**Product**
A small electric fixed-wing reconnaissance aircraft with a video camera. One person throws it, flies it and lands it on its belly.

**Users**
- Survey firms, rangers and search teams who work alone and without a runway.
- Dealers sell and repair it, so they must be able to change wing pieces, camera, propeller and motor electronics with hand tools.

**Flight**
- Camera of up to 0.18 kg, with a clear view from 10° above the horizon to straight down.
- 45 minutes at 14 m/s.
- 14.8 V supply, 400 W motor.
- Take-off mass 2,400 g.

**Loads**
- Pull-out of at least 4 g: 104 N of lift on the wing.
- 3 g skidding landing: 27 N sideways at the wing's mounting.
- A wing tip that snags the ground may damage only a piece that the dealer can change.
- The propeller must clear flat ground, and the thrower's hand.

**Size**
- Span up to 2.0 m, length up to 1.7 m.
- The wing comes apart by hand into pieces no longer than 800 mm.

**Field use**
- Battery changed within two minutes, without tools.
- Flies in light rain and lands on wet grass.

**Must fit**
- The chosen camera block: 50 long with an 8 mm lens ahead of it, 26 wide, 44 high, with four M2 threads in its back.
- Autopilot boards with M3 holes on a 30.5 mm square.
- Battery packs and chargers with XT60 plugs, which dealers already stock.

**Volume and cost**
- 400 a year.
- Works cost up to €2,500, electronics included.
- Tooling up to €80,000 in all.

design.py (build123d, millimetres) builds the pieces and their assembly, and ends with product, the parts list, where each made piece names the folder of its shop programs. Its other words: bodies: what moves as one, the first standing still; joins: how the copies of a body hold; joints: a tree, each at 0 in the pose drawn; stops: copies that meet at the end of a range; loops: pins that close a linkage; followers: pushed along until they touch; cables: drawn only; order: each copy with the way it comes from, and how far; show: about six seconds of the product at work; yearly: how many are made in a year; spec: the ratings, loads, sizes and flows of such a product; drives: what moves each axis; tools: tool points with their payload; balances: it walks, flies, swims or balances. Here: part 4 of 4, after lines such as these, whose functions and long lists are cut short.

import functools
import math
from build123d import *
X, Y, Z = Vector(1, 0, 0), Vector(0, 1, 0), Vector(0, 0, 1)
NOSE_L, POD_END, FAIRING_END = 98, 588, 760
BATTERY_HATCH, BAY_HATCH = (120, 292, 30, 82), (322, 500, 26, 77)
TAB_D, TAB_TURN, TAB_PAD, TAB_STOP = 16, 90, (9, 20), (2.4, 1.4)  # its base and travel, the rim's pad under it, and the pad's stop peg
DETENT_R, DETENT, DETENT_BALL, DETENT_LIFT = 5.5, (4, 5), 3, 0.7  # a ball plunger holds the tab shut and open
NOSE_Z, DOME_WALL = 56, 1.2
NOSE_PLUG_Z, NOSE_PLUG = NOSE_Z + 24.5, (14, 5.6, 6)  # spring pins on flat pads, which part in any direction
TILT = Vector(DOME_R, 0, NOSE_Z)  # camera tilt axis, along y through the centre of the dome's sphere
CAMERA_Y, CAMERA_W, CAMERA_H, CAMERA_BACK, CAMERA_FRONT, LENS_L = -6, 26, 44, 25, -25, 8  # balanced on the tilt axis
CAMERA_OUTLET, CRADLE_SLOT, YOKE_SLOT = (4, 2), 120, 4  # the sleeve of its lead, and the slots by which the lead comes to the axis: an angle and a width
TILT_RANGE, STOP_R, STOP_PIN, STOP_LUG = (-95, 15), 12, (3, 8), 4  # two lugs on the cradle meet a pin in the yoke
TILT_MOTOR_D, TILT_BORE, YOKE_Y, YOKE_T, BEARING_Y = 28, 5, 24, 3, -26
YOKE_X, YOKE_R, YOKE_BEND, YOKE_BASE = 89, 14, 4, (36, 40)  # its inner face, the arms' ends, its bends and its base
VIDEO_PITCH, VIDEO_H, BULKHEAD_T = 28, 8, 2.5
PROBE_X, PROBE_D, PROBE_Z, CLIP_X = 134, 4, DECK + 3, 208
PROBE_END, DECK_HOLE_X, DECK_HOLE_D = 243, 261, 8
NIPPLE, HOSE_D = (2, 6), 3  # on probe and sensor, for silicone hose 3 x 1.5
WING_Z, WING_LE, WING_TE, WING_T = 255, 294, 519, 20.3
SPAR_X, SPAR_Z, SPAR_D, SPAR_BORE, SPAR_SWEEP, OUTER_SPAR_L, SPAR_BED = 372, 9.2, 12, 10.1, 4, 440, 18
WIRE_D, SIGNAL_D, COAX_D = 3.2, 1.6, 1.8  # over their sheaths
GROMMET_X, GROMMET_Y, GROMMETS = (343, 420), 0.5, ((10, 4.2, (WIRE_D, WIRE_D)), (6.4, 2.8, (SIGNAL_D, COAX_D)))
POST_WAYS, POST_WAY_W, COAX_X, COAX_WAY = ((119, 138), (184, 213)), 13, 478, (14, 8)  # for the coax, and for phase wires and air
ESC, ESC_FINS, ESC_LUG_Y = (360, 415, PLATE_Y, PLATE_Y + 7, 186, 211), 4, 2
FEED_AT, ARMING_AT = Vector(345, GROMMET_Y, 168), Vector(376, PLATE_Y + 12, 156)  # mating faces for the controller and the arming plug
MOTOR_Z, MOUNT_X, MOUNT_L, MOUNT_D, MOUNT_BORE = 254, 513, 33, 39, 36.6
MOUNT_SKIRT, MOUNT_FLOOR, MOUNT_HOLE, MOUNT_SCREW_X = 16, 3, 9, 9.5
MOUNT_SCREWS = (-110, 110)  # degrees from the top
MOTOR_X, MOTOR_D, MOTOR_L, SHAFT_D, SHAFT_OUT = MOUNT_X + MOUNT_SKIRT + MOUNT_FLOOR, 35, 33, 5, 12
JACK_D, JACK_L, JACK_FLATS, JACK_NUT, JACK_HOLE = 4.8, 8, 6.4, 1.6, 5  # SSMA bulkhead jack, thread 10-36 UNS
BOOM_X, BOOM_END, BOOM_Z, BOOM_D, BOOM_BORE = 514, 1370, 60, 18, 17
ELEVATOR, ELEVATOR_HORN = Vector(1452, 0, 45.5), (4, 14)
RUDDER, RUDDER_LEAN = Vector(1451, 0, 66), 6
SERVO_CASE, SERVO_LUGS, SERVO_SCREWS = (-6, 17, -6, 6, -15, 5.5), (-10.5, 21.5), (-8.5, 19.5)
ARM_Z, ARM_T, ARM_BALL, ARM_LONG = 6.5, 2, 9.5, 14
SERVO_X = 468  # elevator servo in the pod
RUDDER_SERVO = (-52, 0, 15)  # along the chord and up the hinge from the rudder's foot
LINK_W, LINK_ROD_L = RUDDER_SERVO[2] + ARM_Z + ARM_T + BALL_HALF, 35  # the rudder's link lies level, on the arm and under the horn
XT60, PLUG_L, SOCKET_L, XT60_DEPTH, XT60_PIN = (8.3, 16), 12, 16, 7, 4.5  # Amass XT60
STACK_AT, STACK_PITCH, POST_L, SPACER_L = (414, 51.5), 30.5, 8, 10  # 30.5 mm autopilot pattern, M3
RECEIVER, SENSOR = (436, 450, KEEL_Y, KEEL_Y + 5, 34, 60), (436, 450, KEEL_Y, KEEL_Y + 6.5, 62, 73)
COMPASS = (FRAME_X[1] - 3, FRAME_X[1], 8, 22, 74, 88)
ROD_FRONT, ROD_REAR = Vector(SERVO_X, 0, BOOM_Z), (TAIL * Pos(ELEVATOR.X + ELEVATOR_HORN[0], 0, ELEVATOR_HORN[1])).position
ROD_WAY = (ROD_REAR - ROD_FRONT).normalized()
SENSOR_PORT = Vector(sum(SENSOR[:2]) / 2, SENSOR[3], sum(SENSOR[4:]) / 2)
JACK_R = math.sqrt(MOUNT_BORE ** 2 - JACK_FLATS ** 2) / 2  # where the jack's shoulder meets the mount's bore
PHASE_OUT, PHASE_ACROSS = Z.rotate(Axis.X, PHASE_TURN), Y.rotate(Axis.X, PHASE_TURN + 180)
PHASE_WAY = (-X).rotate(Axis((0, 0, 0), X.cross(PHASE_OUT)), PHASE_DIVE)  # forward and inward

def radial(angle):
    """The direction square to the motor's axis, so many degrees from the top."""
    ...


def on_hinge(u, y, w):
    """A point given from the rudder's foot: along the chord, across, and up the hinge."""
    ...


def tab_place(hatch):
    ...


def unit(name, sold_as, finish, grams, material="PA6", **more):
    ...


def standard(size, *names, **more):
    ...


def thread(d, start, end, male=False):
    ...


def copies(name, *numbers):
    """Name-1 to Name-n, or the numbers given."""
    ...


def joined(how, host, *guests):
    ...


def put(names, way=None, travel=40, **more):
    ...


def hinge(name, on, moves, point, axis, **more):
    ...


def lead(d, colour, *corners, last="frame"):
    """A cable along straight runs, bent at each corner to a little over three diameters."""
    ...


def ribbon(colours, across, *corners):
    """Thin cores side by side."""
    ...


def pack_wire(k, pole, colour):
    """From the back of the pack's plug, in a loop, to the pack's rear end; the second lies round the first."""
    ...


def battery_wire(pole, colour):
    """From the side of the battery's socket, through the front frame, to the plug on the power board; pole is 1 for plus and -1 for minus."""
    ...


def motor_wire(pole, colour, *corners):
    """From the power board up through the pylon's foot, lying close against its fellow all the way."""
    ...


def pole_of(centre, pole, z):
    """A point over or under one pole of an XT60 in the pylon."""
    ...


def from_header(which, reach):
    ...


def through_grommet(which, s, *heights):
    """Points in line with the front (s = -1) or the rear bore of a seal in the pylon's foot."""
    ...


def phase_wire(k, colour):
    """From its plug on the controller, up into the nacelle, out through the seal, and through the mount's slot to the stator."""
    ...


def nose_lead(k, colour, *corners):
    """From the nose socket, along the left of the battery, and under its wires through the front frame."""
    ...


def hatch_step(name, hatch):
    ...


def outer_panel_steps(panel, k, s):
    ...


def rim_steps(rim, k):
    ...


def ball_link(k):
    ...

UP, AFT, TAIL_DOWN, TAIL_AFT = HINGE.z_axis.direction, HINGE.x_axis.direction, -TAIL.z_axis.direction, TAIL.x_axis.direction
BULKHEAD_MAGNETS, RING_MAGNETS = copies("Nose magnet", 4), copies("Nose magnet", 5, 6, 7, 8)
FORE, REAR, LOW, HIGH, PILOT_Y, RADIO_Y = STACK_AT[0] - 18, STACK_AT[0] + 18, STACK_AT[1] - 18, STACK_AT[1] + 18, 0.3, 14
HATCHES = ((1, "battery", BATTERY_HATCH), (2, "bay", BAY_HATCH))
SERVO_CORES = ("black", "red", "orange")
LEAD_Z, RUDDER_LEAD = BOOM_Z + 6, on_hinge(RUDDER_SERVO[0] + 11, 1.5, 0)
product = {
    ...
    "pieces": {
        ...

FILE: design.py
        **unit("Stack spacer", "hexagon post M3 x 10", "aluminium", 0.5, "aluminium 6061-T6", threads=[thread(3, (0, 0, 0), (0, 0, SPACER_L))]),
        **unit("Blind nut", "T-nut M5 with a nylon locking patch", "zinc steel", 2.5, "steel DC01", threads=[thread(5, (0, 0, 9), (0, 0, -1.2))]),
        **unit("Grommet", "slit two-way sealing grommet, EPDM, bores 1.3 and 1.5, for a hole of 6.4 in a wall of 1.6", "black rubber", 0.3, "rubber EPDM"),
        **unit("Power grommet", "slit two-way sealing grommet, EPDM, bores 2.8, for a hole of 10 in a wall of 1.6", "black rubber", 0.6, "rubber EPDM"),
        **unit("Phase seal", "slit three-way strain relief grommet, EPDM, bores 2.8, for a slot of 14 x 7", "black rubber", 0.6, "rubber EPDM"),
        **unit("Dome seal", "O-ring 75 x 1.5, silicone", "black rubber", 0.5, "silicone"),
        **unit("Tab screw", "low-head shoulder screw M3, shoulder 4 x 4", "blackened steel", 1.1, "stainless steel 303", threads=[thread(3, (0, 0, 0), (0, 0, -5), True)]),
        **unit("Lead bush", "flanged nylon cable bush, bore 5, for a hole of 8", "white plastic", 0.2),
        **unit("Pivot spacer", "spacer ring 3 x 5 x 1.5", "aluminium", 0.1, "aluminium 6061-T6"),
        **standard("ISO7380 M3x6", "Post screw", "Board screw", "Radio screw", "Mount screw"), **standard("ISO7380 M3x8", "Motor screw"),
        **standard("ISO7380 M3x12", "Tail screw"), **standard("ISO7045 M2x6", "Stator screw", "Camera screw"), **standard("ISO7380 M3x10", "Pivot screw"),
        **standard("ISO10642 M3x6", "Rotor screw"), **standard("ISO4762 M2x8", "Arm screw"), **standard("ISO4762 M2x10", "Horn screw"),
        **standard("TAPPING 2.2x6.5", "Controller screw"), **standard("ISO7045 M2x8", "Servo screw"),
        **standard("TAPPING 2.2x9.5", "Cover screw", "Video screw", "Dome screw", "Pylon screw"),
        **standard("ISO4017 M5x35", "Knob bolt", finish="blackened steel"), **standard("ISO4026 M3x5", "Set screw"),
        **standard("ROD M2x35", "Rudder link", finish="blackened steel"), **standard("ISO4032 M3", "Damper nut"),
        **standard("ISO4032 M2", "Horn nut", "Servo nut"), **standard("ISO7040 M6", "Propeller nut"), **standard("ISO7089 M6", "Propeller washer"),
        **standard("ISO4035 M2", "Lock nut"),
        **standard("INSERT M3x4", "Tab insert", "Pivot insert", "Mount insert", "Tail insert", "Key insert"),
        **standard("MAGNET 8x3", "Nose magnet"), **standard("ISO2338 3x8", "Stop pin"),
        **standard("ORING 4x1.2", "Tab O-ring"),
        **standard("BEARING 623", "Bearing outer ring", "Bearing inner ring"),
    },
    "bodies": {
        "frame": ["Left shell-1"],
        "propeller": ["Motor rotor-1", "Propeller adapter-1", "Set screw-1", "Propeller-1", "Propeller washer-1", "Propeller nut-1"],
        "elevator": ["Elevator-1", "Elevator hinge rod-1", "Elevator horn-1", "Link ball-2", "Horn screw-1", "Horn nut-1"],
        "elevator arm": ["Servo arm-1", "Link ball-1", "Arm screw-1"],
        "pushrod": ["Pushrod-1", *copies("Rod stud", 2), *copies("Lock nut", 2), *copies("Link eye", 2)],
        "rudder": ["Rudder-1", "Rudder hinge rod-1", "Rudder horn-1", "Link ball-4", "Horn screw-2", "Horn nut-2"],
        "rudder arm": ["Servo arm-2", "Link ball-3", "Arm screw-2"],
        "rudder link": ["Rudder link-1", *copies("Lock nut", 3, 4), *copies("Link eye", 3, 4)],
        "camera": ["Camera cradle-1", "Camera-1", "Tilt rotor-1", *copies("Rotor screw", 3), *copies("Camera screw", 4), "Pivot insert-1",
                   "Pivot spacer-1", "Bearing inner ring-1", "Pivot screw-1"],
        "battery tab": ["Hatch tab-1"],
        "bay tab": ["Hatch tab-2"],
        "battery detent": ["Detent ball-1"],
        "bay detent": ["Detent ball-2"],
    },
    "joins": [
        *[join for shell in ("Left shell-1", "Right shell-1") for join in joined(
            "glue", shell, "Nose ring-1", "Front frame-1", "Middle frame-1", "Rear frame-1", "Deck strip-1", "Belly strip-1", "Battery tray-1",
            "Pylon foot-1", "Rear fairing-1", "Probe housing-1", "Probe clip-1", *copies("Skid pad", 2))],
        *joined("glue", "Left shell-1", "Right shell-1", "Keel-1"),
        *joined("glue", "Right shell-1", "Battery hatch rim-1", "Bay hatch rim-1"),
        *joined("glue", "Mast-1", "Front frame-1", "Left shell-1", "Right shell-1", "Pylon foot-1", "Pylon rib-1"),
        *joined("glue", "Front frame-1", "Keel-1", "Battery tray-1", "Shelf-1"),
        *joined("glue", "Keel-1", "Middle frame-1", *copies("Servo nut", 2), *copies("Damper nut", 4)),
        # double-sided tape, which lets these units be prised off
        *joined("glue", "Keel-1", "Control receiver-1", "Airspeed sensor-1"), *joined("glue", "Shelf-1", "Satellite receiver-1"),
        *joined("glue", "Middle frame-1", "Compass-1"), *joined("glue", "Tail mount-1", "Servo case-2"),
        *joined("glue", "Battery tray-1", "Nose ring-1", "Front guide-1", "Rear guide-1"),
        *joined("glue", "Front guide-1", "Nose ring-1"), *joined("glue", "Rear guide-1", "Power socket-1"),
        *joined("glue", "Controller tray-1", "Pylon web-1", *copies("Power plug", 2, 3)),
        *joined("solder", "Power board-1", "Board socket-1", "Board plug-1"),
        # the plugs hold by their sprung contacts
        *[[*pair, "press"] for pair in (("Battery plug-1", "Power socket-1"), ("Power plug-1", "Board socket-1"), ("Board plug-1", "Power socket-2"),
                                        ("Power plug-2", "Arming plug-1"), ("Power plug-3", "Power socket-3"))],
        *joined("press", "Motor controller-1", *copies("Motor plug", 3)),
        *joined("glue", "Battery-1", "Pull ribbon-1"), *joined("glue", "Battery plug-1", "Plug ribbon-1"),
        # each strap's lap holds 50 N, so the pair keeps the 620 g pack in to 30 g sideways
        *[join for host in ("Battery-1", "Battery tray-1") for join in joined("tie", host, *copies("Battery strap", 2))],
        *joined("glue", "Probe housing-1", "Airspeed probe-1"), *joined("glue", "Probe clip-1", "Airspeed probe-1"),
        # knurled inserts, melted in
        *joined("press", "Battery hatch rim-1", "Tab insert-1"), *joined("press", "Bay hatch rim-1", "Tab insert-2"),
        *joined("press", "Camera cradle-1", "Pivot insert-1"), *joined("press", "Tail mount-1", *copies("Tail insert", 2)),
        *joined("press", "Nacelle-1", *copies("Mount insert", 2)), *[[f"Key insert-{k}", f"Panel key-{k}", "press"] for k in (1, 2)],
        *joined("glue", "Battery hatch rim-1", "Detent body-1"), *joined("glue", "Bay hatch rim-1", "Detent body-2"),
        # thread locker of medium strength, which a key undoes
        *[[f"{place} screw-{k}", f"{place} insert-{k}", "glue"] for place in ("Tab", "Mount", "Tail") for k in (1, 2)],
        *joined("glue", "Motor stator-1", *copies("Motor screw", 4)), *joined("glue", "Propeller adapter-1", "Set screw-1"),
        *joined("glue", "Tilt stator-1", *copies("Stator screw", 4)), *joined("glue", "Tilt rotor-1", *copies("Rotor screw", 3)),
        *joined("glue", "Camera-1", *copies("Camera screw", 4)), *joined("glue", "Pivot insert-1", "Pivot screw-1"),
        *[[f"{screw_name}-{k}", f"{nut_name}-{k}", "glue"] for k in (1, 2)
          for screw_name, nut_name in (("Arm screw", "Servo arm"), ("Horn screw", "Horn nut"), ("Servo screw", "Servo nut"))],
        *[[f"{screw_name}-{k}", f"{nut_name}-{k}", "glue"] for k in range(1, 5) for screw_name, nut_name in (
            ("Post screw", "Board post"), ("Board screw", "Board post"), ("Damper", "Damper nut"), ("Damper", "Stack spacer"), ("Radio screw", "Stack spacer"))],
        *joined("glue", "Antenna jack-1", "Jack nut-1"),
        # each magnet shows the pole that attracts its own fellow, and repels the one that it would meet upside down
        *joined("glue", "Nose ring-1", *RING_MAGNETS, "Nose socket-1"),
        *joined("glue", "Nose bulkhead-1", *BULKHEAD_MAGNETS, "Nose plug-1", "Breather-1", "Camera yoke-1"),
        *joined("glue", "Nose dome-1", *copies("Dome lug", 2)),
        *joined("glue", "Camera yoke-1", "Bearing outer ring-1", "Stop pin-1", "Heat sink-1", "Lead bush-1"),
        *[[*pair, "magnet"] for pair in zip(BULKHEAD_MAGNETS, RING_MAGNETS)],
        *[join for shell in ("Left pylon shell-1", "Right pylon shell-1") for join in joined(
            "glue", shell, "Pylon foot-1", "Pylon rib-1", "Pylon frame-1", "Pylon nose strip-1", "Nacelle-1")],
        *joined("glue", "Pylon frame-1", "Pylon foot-1", "Pylon rib-1"), *joined("glue", "Motor mount-1", "Lead guard-1"),
        # the seals are bedded in polyurethane sealant, slits and all
        *joined("glue", "Pylon foot-1", "Power grommet-1", "Grommet-1"), *joined("glue", "Nacelle-1", "Phase seal-1"),
        *joined("glue", "Left pylon shell-1", "Right pylon shell-1", "Left shell-1"), *joined("glue", "Right pylon shell-1", "Right shell-1"),
        *joined("glue", "Pylon web-1", "Pylon foot-1", "Pylon rib-1", "Wing saddle-1"),
        *joined("glue", "Pylon rib-1", "Wing saddle-1", "Nacelle-1", *copies("Blind nut", 2)),
        *joined("glue", "Wing saddle-1", "Nacelle-1"),
        *joined("glue", "Centre panel-1", "Centre spar-1", *copies("Centre skin", 2), "Wing bridge-1", *copies("Joint rib", 2)),
        *joined("glue", "Wing bridge-1", "Centre spar-1"),
        *[join for k, panel in ((1, "Right panel-1"), (2, "Left panel-1")) for join in (
            *joined("glue", panel, f"Outer spar-{k}", f"Outer skin-{k}", f"Joint rib-{k + 2}", f"Panel key-{k}"),
            *joined("glue", f"Key plate-{k}", "Centre panel-1", f"Centre skin-{k}", f"Joint rib-{k}"), [f"Panel key-{k}", f"Joint rib-{k + 2}", "glue"],
            [f"Joiner-{k}", f"Outer spar-{k}", "glue"], [f"Knob bolt-{k}", f"Wing knob-{k}", "glue"], [f"Rod stud-{k}", "Pushrod-1", "glue"])],
        *joined("glue", "Boom-1", "Middle frame-1", "Rear frame-1", "Rear fairing-1", "Tail mount-1"),
        *joined("glue", "Tail mount-1", "Fin-1", "Fin spar-1", "Fin pin-1", "Rudder lug-1"),
        *joined("glue", "Fin-1", "Fin spar-1", "Fin pin-1", *copies("Rudder lug", 2, 3)),
        *joined("glue", "Tailplane-1", "Tailplane spar-1", "Tail bridge-1", *copies("Elevator lug", 4)), *joined("glue", "Tail bridge-1", "Tailplane spar-1"),
        *joined("glue", "Elevator hinge rod-1", "Elevator-1", "Elevator horn-1"), *joined("glue", "Elevator-1", "Elevator horn-1"),
        *joined("glue", "Rudder hinge rod-1", "Rudder-1", "Rudder horn-1"), *joined("glue", "Rudder-1", "Rudder horn-1"),
    ],
    "joints": [
        hinge("propeller", "frame", "propeller", (MOTOR_X, 0, MOTOR_Z), X),
        hinge("elevator", "frame", "elevator", ELEVATOR, Y, range=[-28, 20]),
        # each servo can turn 60 degrees either way, and the autopilot's limits use 48 and 25 of them; the ends of both links are balls
        hinge("elevator servo", "frame", "elevator arm", ROD_FRONT - Z * ARM_BALL, Y),
        hinge("pushrod", "elevator arm", "pushrod", ROD_FRONT, Y),
        hinge("rudder", "frame", "rudder", RUDDER, UP, range=[-25, 25]),
        hinge("rudder servo", "frame", "rudder arm", on_hinge(*RUDDER_SERVO), UP),
        hinge("rudder link", "rudder arm", "rudder link", on_hinge(RUDDER_SERVO[0], -ARM_LONG, LINK_W), UP),
        hinge("camera tilt", "frame", "camera", TILT, Y, range=list(TILT_RANGE)),
        *[joint for k, name, hatch in HATCHES for joint in (
            hinge(f"{name} tab", "frame", f"{name} tab", tab_place(hatch), Y, range=[0, TAB_TURN], holds_by=[f"Detent ball-{k}", f"Hatch tab-{k}"]),
            {"name": f"{name} detent", "type": "slide", "on": "frame", "moves": f"{name} detent", "at": list(tab_place(hatch) + Z * DETENT_R),
             "axis": list(Y), "range": [-DETENT_LIFT, 0]})],
    ],
    "stops": [
        *[{"joint": "camera tilt", "at": end, "between": ["Camera cradle-1", "Stop pin-1"]} for end in TILT_RANGE],
        *[{"joint": f"{name} tab", "at": end, "between": [f"Hatch tab-{k}", f"{name.title()} hatch rim-1"]} for k, name, _ in HATCHES for end in (0, TAB_TURN)],
    ],
    "followers": [{"joint": f"{name} detent", "between": [f"Detent ball-{k}", f"Hatch tab-{k}"], "toward": 1} for k, name, _ in HATCHES],
    "loops": [
        {"between": ["pushrod", "elevator"], "at": list(ROD_REAR), "axis": list(Y)},
        {"between": ["rudder link", "rudder"], "at": list(on_hinge(0, -ARM_LONG, LINK_W)), "axis": list(UP)},
    ],
    # Propeller: 700 rpm/V gives 0.0136 N m/A, so 0.3 N m at 23 A and 0.4 at 30 A. At full throttle on a full pack the 11 x 5.5 turns
    # 9,900 rpm and draws 24 A, 390 W; the autopilot limits the current to 25 A. Elevator: servo torque times the 14.6 : 9.5 levers.
    "drives": [
        {"joint": "propeller", "by": ["Motor stator-1", "Motor rotor-1"], "rated": 0.3, "peak": 0.4, "speed": 60000},
        {"joint": "elevator", "by": ["Servo case-1", "Servo arm-1"], "rated": 0.2, "peak": 0.5, "speed": 260},
        {"joint": "rudder", "by": ["Servo case-2", "Servo arm-2"], "rated": 0.14, "peak": 0.35, "speed": 400},
        {"joint": "camera tilt", "by": ["Tilt stator-1", "Tilt rotor-1"], "rated": 0.03, "peak": 0.05, "speed": 60},
    ],
    "tools": [{"on": "Camera cradle-1", "at": list(TILT), "payload_kg": 0.18}],
    "balances": True,
    # Rails: 14.8 V, 23 A (30 A peak) from the pack's 50 A fuse through the board's shunts and the arming plug to the 40 A motor controller.
    #   The regulators' 3 A fuse lies behind the shunts too, so that they count all that the pack gives. Each regulator is good for 2 A:
    #   9 V from U2 for nose (0.9 A, J3) and radio (0.45 A, J4); 5 V from U3 for autopilot, compass,
    #   receivers and sensor (0.35 A, J5); 5 V from U4 for the servos alone (1.8 A with both stalled, J6, whose XH plug fits no 9 V header).
    # The small plugs of the signal and supply leads are not drawn, and a sheathed lead is one line whatever its cores
    # The leads of pod and pylon are soldered on the bench and laid before the shells close; every unit plugs on to them behind a hatch or cover.
    # Propeller motor: three phase wires plug into the controller, whose signal lead comes from the autopilot. Pulling the arming plug cuts it.
    # Servos, with their potentiometers: one three-core lead each from the autopilot's outputs; the rudder's passes the open boom, plug and all.
    # Tilt motor and its encoder: one lead from the driver on the video board. Camera: one lead through that motor's hollow shaft.
    # Satellite receiver, compass, control receiver, airspeed sensor, battery volts and amperes (J5): one lead each to the autopilot's inputs.
    "cables": [
        pack_wire(0, 1, "red"), pack_wire(1, -1, "black"),
        battery_wire(1, "red"), battery_wire(-1, "black"),
        motor_wire(1, "red", pole_of(ARMING_AT, 1, 130), pole_of(ARMING_AT, 1, ARMING_AT.Z - XT60[0] / 2)),
        motor_wire(-1, "black", pole_of(FEED_AT, -1, FEED_AT.Z - PLUG_L)),
        lead(WIRE_D, "red", pole_of(ARMING_AT, -1, ARMING_AT.Z - XT60[0] / 2), pole_of(ARMING_AT, -1, 138), pole_of(FEED_AT, 1, 138),
             pole_of(FEED_AT, 1, FEED_AT.Z - PLUG_L)),
        *[lead(WIRE_D, colour, pole_of(FEED_AT, pole, FEED_AT.Z + SOCKET_L), pole_of(FEED_AT, pole, z), (ESC[0], GROMMET_Y, z))
          for colour, pole, z in (("red", 1, ESC[4] + 10), ("black", -1, ESC[5] - 8))],
        *[phase_wire(k, colour) for k, colour in enumerate(("red", "yellow", "black"))],
        lead(SIGNAL_D, "white", (392, GROMMET_Y, ESC[4]), (392, GROMMET_Y, 170), *through_grommet(1, -1, 170, 86),
             (412, PILOT_Y, 78), (412, PILOT_Y, HIGH)),  # controller's signal, two cores
        lead(2, "red", *from_header(3, 11), (386, 11, 23), (410, PILOT_Y, 23), (410, PILOT_Y, LOW)),  # 5 V and battery readings, four cores
        lead(2, "red", *from_header(2, 16), (386, 16, 27), (405, PILOT_Y, 26), (405, PILOT_Y, LOW)),  # servo rail, two cores
        lead(2, "red", *from_header(1, 22), (370, 22, 24), (404, RADIO_Y, 24), (404, RADIO_Y, LOW)),  # radio's supply, two cores
        lead(1.6, "white", (FORE, PILOT_Y, 57), (389, PILOT_Y, 57), (389, RADIO_Y, 57), (FORE, RADIO_Y, 57)),  # autopilot to radio
        lead(COAX_D, "tan", (421, RADIO_Y, HIGH), (421, RADIO_Y, 77), *through_grommet(1, 1, 84, 122), (COAX_X, 0, 140), (COAX_X, 0, 215), (491, -2, 249),
             (MOUNT_X + MOUNT_SCREW_X, 0, 250), (MOUNT_X + MOUNT_SCREW_X, 0, MOTOR_Z + JACK_R - JACK_L)),  # antenna
        lead(1.6, "black", (443, -9, RECEIVER[4]), (443, -9, 25), (420, PILOT_Y, 25), (420, PILOT_Y, LOW)),  # control receiver
        lead(1.6, "black", (290, 12.5, 88), (290, 18, 88), (318, 16, 88), (345, 14, 90), (404, 14, 90), (404, 12, 78), (404, PILOT_Y, 76),
             (404, PILOT_Y, HIGH)),  # satellite receiver
        lead(1.6, "white", (COMPASS[0], 15, 81), (500, 15, 81), (458, 12, 62), (446, PILOT_Y, STACK_AT[1]), (REAR, PILOT_Y, STACK_AT[1])),  # compass
        lead(HOSE_D, "white", (PROBE_END + 1, 0, PROBE_Z), (DECK_HOLE_X + 1, 0, PROBE_Z), (DECK_HOLE_X + 1, 0, 81.6), (266, 22, 82), (318, 19.5, 85),
             (345, 20, 89), (415, 20, 89), SENSOR_PORT + Y * 26, SENSOR_PORT + Y),
        *ribbon(("red", "black", "green", "white"), Y, (440, -8.3, SENSOR[5]), (440, -8.3, 79), (424, PILOT_Y, 76), (424, PILOT_Y, HIGH)),  # airspeed sensor
        *[lead(1.1, colour, (SERVO_X + SERVO_CASE[0], -23, BOOM_Z - ARM_BALL - s), (452 + s, -23, BOOM_Z - ARM_BALL - s), (452 + s, -23, 19),
               (452 + s, PILOT_Y, 19), (452 + s, PILOT_Y, 45 + s), (REAR, PILOT_Y, 45 + s)) for colour, s in zip(SERVO_CORES, (-1.1, 0, 1.1))],  # elevator servo
        *ribbon(SERVO_CORES, Y, (REAR, PILOT_Y, 58), (440, PILOT_Y, 58), (452, 0, 73), (486, 0, 73), (506, 0, LEAD_Z), (1380, 0, LEAD_Z),
             RUDDER_LEAD - UP * 6, RUDDER_LEAD),  # rudder servo
        nose_lead(1, "red", (330, 15, 40), *from_header(0, 15)[::-1]),
        nose_lead(-1, "blue", (330, 24, 30), (350, 26, 17), (416, RADIO_Y, 18), (416, RADIO_Y, LOW)),  # video and tilt commands
        *ribbon(("red", "black", "yellow", "white"), Y, (NOSE_L - NOSE_PLUG[2], 0, NOSE_PLUG_Z), (YOKE_X - 5, 0, NOSE_PLUG_Z), (YOKE_X - 5, 0, NOSE_Z + 16.5)),
        *ribbon(("red", "yellow", "black", "grey"), Z, (YOKE_X - VIDEO_H + 2, 14, NOSE_Z - 2), (74, 14, NOSE_Z - 2), (64, 20.5, NOSE_Z),
                (TILT.X + TILT_MOTOR_D / 2, 20.5, NOSE_Z)),  # tilt motor
        lead(1.2, "grey", (YOKE_X - VIDEO_H + 2, 14, NOSE_Z + 4), (76, 14, NOSE_Z + 4), (76, 30.4, NOSE_Z + 4), TILT + Y * 30.4,
             TILT + Y * (CAMERA_Y + CAMERA_W / 2 + CAMERA_OUTLET[1]), last="camera"),
    ],
    "order": [
        {"group": "skeleton", "steps": [
            put("Keel-1"), put(copies("Board post", 4) + copies("Damper", 4), Y),
            put(copies("Post screw", 4) + copies("Damper nut", 4) + copies("Servo nut", 2), -Y), put("Front frame-1", -X), put("Mast-1", Z),
            put("Middle frame-1", X), put("Compass-1", -X, 10), put("Boom-1", X), put("Rear frame-1", X, 820),
            {"group": "battery tray", "steps": [put("Battery tray-1"), put(["Front guide-1", "Rear guide-1"], Z), put("Power socket-1", Y)]},
            put("@battery tray", -X),
            put("Shelf-1", -X, 200), put("Satellite receiver-1", Z), put("Nose ring-1", -X), put([*RING_MAGNETS, "Nose socket-1"], -X)]},
        {"group": "right half", "steps": [
            put("Right shell-1"),
            {"group": "battery rim", "steps": rim_steps("Battery hatch rim-1", 1)}, put("@battery rim", -Y, 50),
            {"group": "bay rim", "steps": rim_steps("Bay hatch rim-1", 2)}, put("@bay rim", -Y, 50)]},
        put("Left shell-1"), put("@skeleton", Y, 80), put(["Deck strip-1", "Belly strip-1"], Y, 60), put("@right half", Y, 60),
        {"group": "pylon", "steps": [
            put("Pylon rib-1"), put("Wing saddle-1", Z), put(copies("Blind nut", 2), -Z), put("Pylon web-1", -Z),
            {"group": "foot", "steps": [put("Pylon foot-1"), put(["Power grommet-1", "Grommet-1"], Z)]}, put("@foot", -Z),
            {"group": "controller tray", "steps": [put("Controller tray-1"), put("Power plug-2", Y), put("Power plug-3", Z, 70)]}, put("@controller tray", Y),
            put("Pylon frame-1", Y), put("Left pylon shell-1", -Y), put("Pylon nose strip-1", Y), put("Right pylon shell-1", Y),
            {"group": "nacelle", "steps": [put("Nacelle-1"), *[put(f"Mount insert-{k}", radial(a), 15) for k, a in enumerate(MOUNT_SCREWS, 1)]]},
            put("@nacelle", Z)]},
        put("@pylon", Z, 170), put("Rear fairing-1", X, 800), put(copies("Skid pad", 2), -Z, 10),
        {"group": "probe", "steps": [put("Probe housing-1"), put("Airspeed probe-1", -X), put("Probe clip-1", -X, 90)]},
        put("@probe", Z),
        put(["Servo case-1", "Servo arm-1"], Y, 70), put(copies("Servo screw", 2), Y, 60),
        {"group": "tail mount", "steps": [put("Tail mount-1"), put(copies("Tail insert", 2), TAIL_DOWN)]}, put("@tail mount", X, 80),
        put(["Servo case-2", "Servo arm-2"], -Y), put("Servo cover-1", -Y), put(copies("Cover screw", 2), Y),
        {"group": "pushrod", "steps": [
            put("Pushrod-1"), *[step for k, way in ((1, -ROD_WAY), (2, ROD_WAY)) for step in (put(f"Rod stud-{k}", way), put(f"Lock nut-{k}", way), put(ball_link(k), way))]]},
        put("@pushrod", ROD_WAY, 1000), put("Arm screw-1", Y, 50),
        {"group": "tailplane", "steps": [
            put("Tailplane-1"), {"group": "tail spar", "steps": [put("Tailplane spar-1"), put("Tail bridge-1", Y, 230)]}, put("@tail spar", TAIL_DOWN),
            {"group": "elevator", "steps": [
                put("Elevator hinge rod-1"), put("Elevator horn-1", -Y, 310), put(copies("Elevator lug", 1, 2), -Y, 300),
                put(copies("Elevator lug", 3, 4), Y, 300), put("Elevator-1", TAIL_AFT)]},
            put("@elevator", TAIL_AFT)]},
        put("@tailplane", TAIL_DOWN), put(copies("Tail screw", 2), TAIL_DOWN), put("Horn screw-1", Y), put("Horn nut-1", -Y),
        put(["Fin spar-1", "Fin pin-1"], UP), put("Fin-1", UP, 140),
        {"group": "rudder", "steps": [
            put("Rudder hinge rod-1"), put("Rudder horn-1", -UP), put("Rudder lug-1", -UP), put(copies("Rudder lug", 2, 3), UP, 140), put("Rudder-1", AFT)]},
        put("@rudder", AFT),
        {"group": "rudder link", "steps": [
            put("Rudder link-1"), *[step for k, way in ((3, -AFT), (4, AFT)) for step in (put(f"Lock nut-{k}", way), put(ball_link(k), way))]]},
        put("@rudder link", -Y),
        put(["Arm screw-2", "Horn screw-2"], UP, 15), put("Horn nut-2", -UP, 10),
        {"group": "motor", "steps": [
            put("Motor mount-1"), put("Lead guard-1", PHASE_OUT), put(["Motor stator-1", "Motor rotor-1"], X), put(copies("Motor screw", 4), -X),
            put("Propeller adapter-1", X), put("Set screw-1", -Z), put("Antenna jack-1", path=[[0, 0, -9], [-30, 0, 0]]), put("Jack nut-1", Z)]},
        put("@motor", X), put("Phase seal-1", -PHASE_WAY, 10), put("Antenna-1", Z),
        *[put(f"Mount screw-{k}", radial(a), 15) for k, a in enumerate(MOUNT_SCREWS, 1)],
        put("Motor controller-1", Y), put(copies("Controller screw", 2), Y), put(copies("Motor plug", 3), path=[[8, 0, 0], [0, 40, 0]]),
        put("Power socket-3", path=[[0, 0, 8], [0, 40, 0]]), put("Controller cover-1", Y), put(copies("Pylon screw", 2), Y),
        {"group": "power board", "steps": [put("Power board-1"), put(["Board socket-1", "Board plug-1"], Y)]}, put("@power board", Y, 60),
        put(["Autopilot-1", "Control receiver-1", "Airspeed sensor-1"], Y, 60), put(copies("Board screw", 4) + copies("Stack spacer", 4), Y, 60),
        put("Radio-1", Y, 50), put(copies("Radio screw", 4), Y), put(["Power plug-1", "Power socket-2"], Y),
        {"group": "nose", "steps": [
            put("Nose bulkhead-1"), put([*BULKHEAD_MAGNETS, "Nose plug-1"], X), put(["Dome seal-1", "Breather-1"], -X),
            {"group": "yoke", "steps": [put("Camera yoke-1"), put("Heat sink-1", X)]}, put("@yoke", -X),
            put("Video board-1", -X, 80), put(copies("Video screw", 4), -X, 80),
            {"group": "camera", "steps": [
                put("Camera cradle-1"), put("Pivot insert-1", -Y), put(["Tilt stator-1", "Tilt rotor-1"], Y), put(copies("Rotor screw", 3), -Y, 50),
                put("Camera-1", X.rotate(Axis.Y, -CRADLE_SLOT), 60), put(copies("Camera screw", 4), X)]},
            put("@camera", -X, 60), put(copies("Stator screw", 4), Y), put("Lead bush-1", Y), put(["Pivot spacer-1", "Stop pin-1"], -Y),
            put(["Bearing outer ring-1", "Bearing inner ring-1"], -Y),
            put("Pivot screw-1", -Y), {"group": "dome", "steps": [put("Nose dome-1"), put(copies("Dome lug", 2), X)]},
            put("@dome", -X, 110), put(copies("Dome screw", 2), X)]},
        put("@nose", -X),
        {"group": "pack", "steps": [put("Battery-1"), put("Pull ribbon-1", Z)]}, put("@pack", Y, 70), put(copies("Battery strap", 2), in_place="threaded"),
        {"group": "pack plug", "steps": [put("Battery plug-1"), put("Plug ribbon-1", Y)]}, put("@pack plug", Y, 50),
        hatch_step("Battery hatch-1", BATTERY_HATCH), hatch_step("Bay hatch-1", BAY_HATCH),

        put(copies("Hatch tab", 2), Y), put(copies("Tab O-ring", 2), Y), put(copies("Tab screw", 2), Y),
        {"group": "centre panel", "steps": [
            put("Centre panel-1"), {"group": "spar", "steps": [put("Centre spar-1"), put("Wing bridge-1", Y, 330)]}, put("@spar", -Z),
            put(copies("Key plate", 2), -Z), put(copies("Centre skin", 2), -Z), put("Joint rib-1", Y), put("Joint rib-2", -Y)]},
        put("@centre panel", Z),
        *[step for k in (1, 2) for step in ({"group": f"knob {k}", "steps": [put(f"Wing knob-{k}"), put(f"Knob bolt-{k}", Z)]}, put(f"@knob {k}", Z))],
        {"group": "right panel", "steps": outer_panel_steps("Right panel-1", 1, 1)}, put("@right panel", Y, 110),
        {"group": "left panel", "steps": outer_panel_steps("Left panel-1", 2, -1)}, put("@left panel", -Y, 110), put(copies("Thumb screw", 2), -Z),
        put("Propeller-1", X), put("Propeller washer-1", X), put("Propeller nut-1", X), put("Arming plug-1", Y),
    ],
    "show": [
        {"move": {"propeller": 720, "elevator": -28}, "seconds": 1.2},
        {"move": {"propeller": 2160, "elevator": 0, "rudder": 25, "camera tilt": -45}, "seconds": 1.2, "steady": True},
        {"move": {"propeller": 3600, "rudder": -25, "camera tilt": -90}, "seconds": 1.2, "steady": True},
        {"move": {"propeller": 5040, "rudder": 0, "elevator": 20, "camera tilt": -30}, "seconds": 1.2, "steady": True},
        {"move": {"propeller": 5760, "elevator": 0, "camera tilt": 0}, "seconds": 1.2},
    ],
    "spec": {"grams": 2400, "volts": 14.8, "watts": 400, "size": [1510, 1806, None],
             "loads": [{"on": "Centre spar-1", "newtons": 104, "way": [0, 0, 1], "at": [SPAR_X, 0, WING_Z + SPAR_Z]},
                       {"on": "Wing saddle-1", "newtons": 27, "way": [0, 1, 0], "at": [SPAR_X, 0, WING_Z]}]},
}
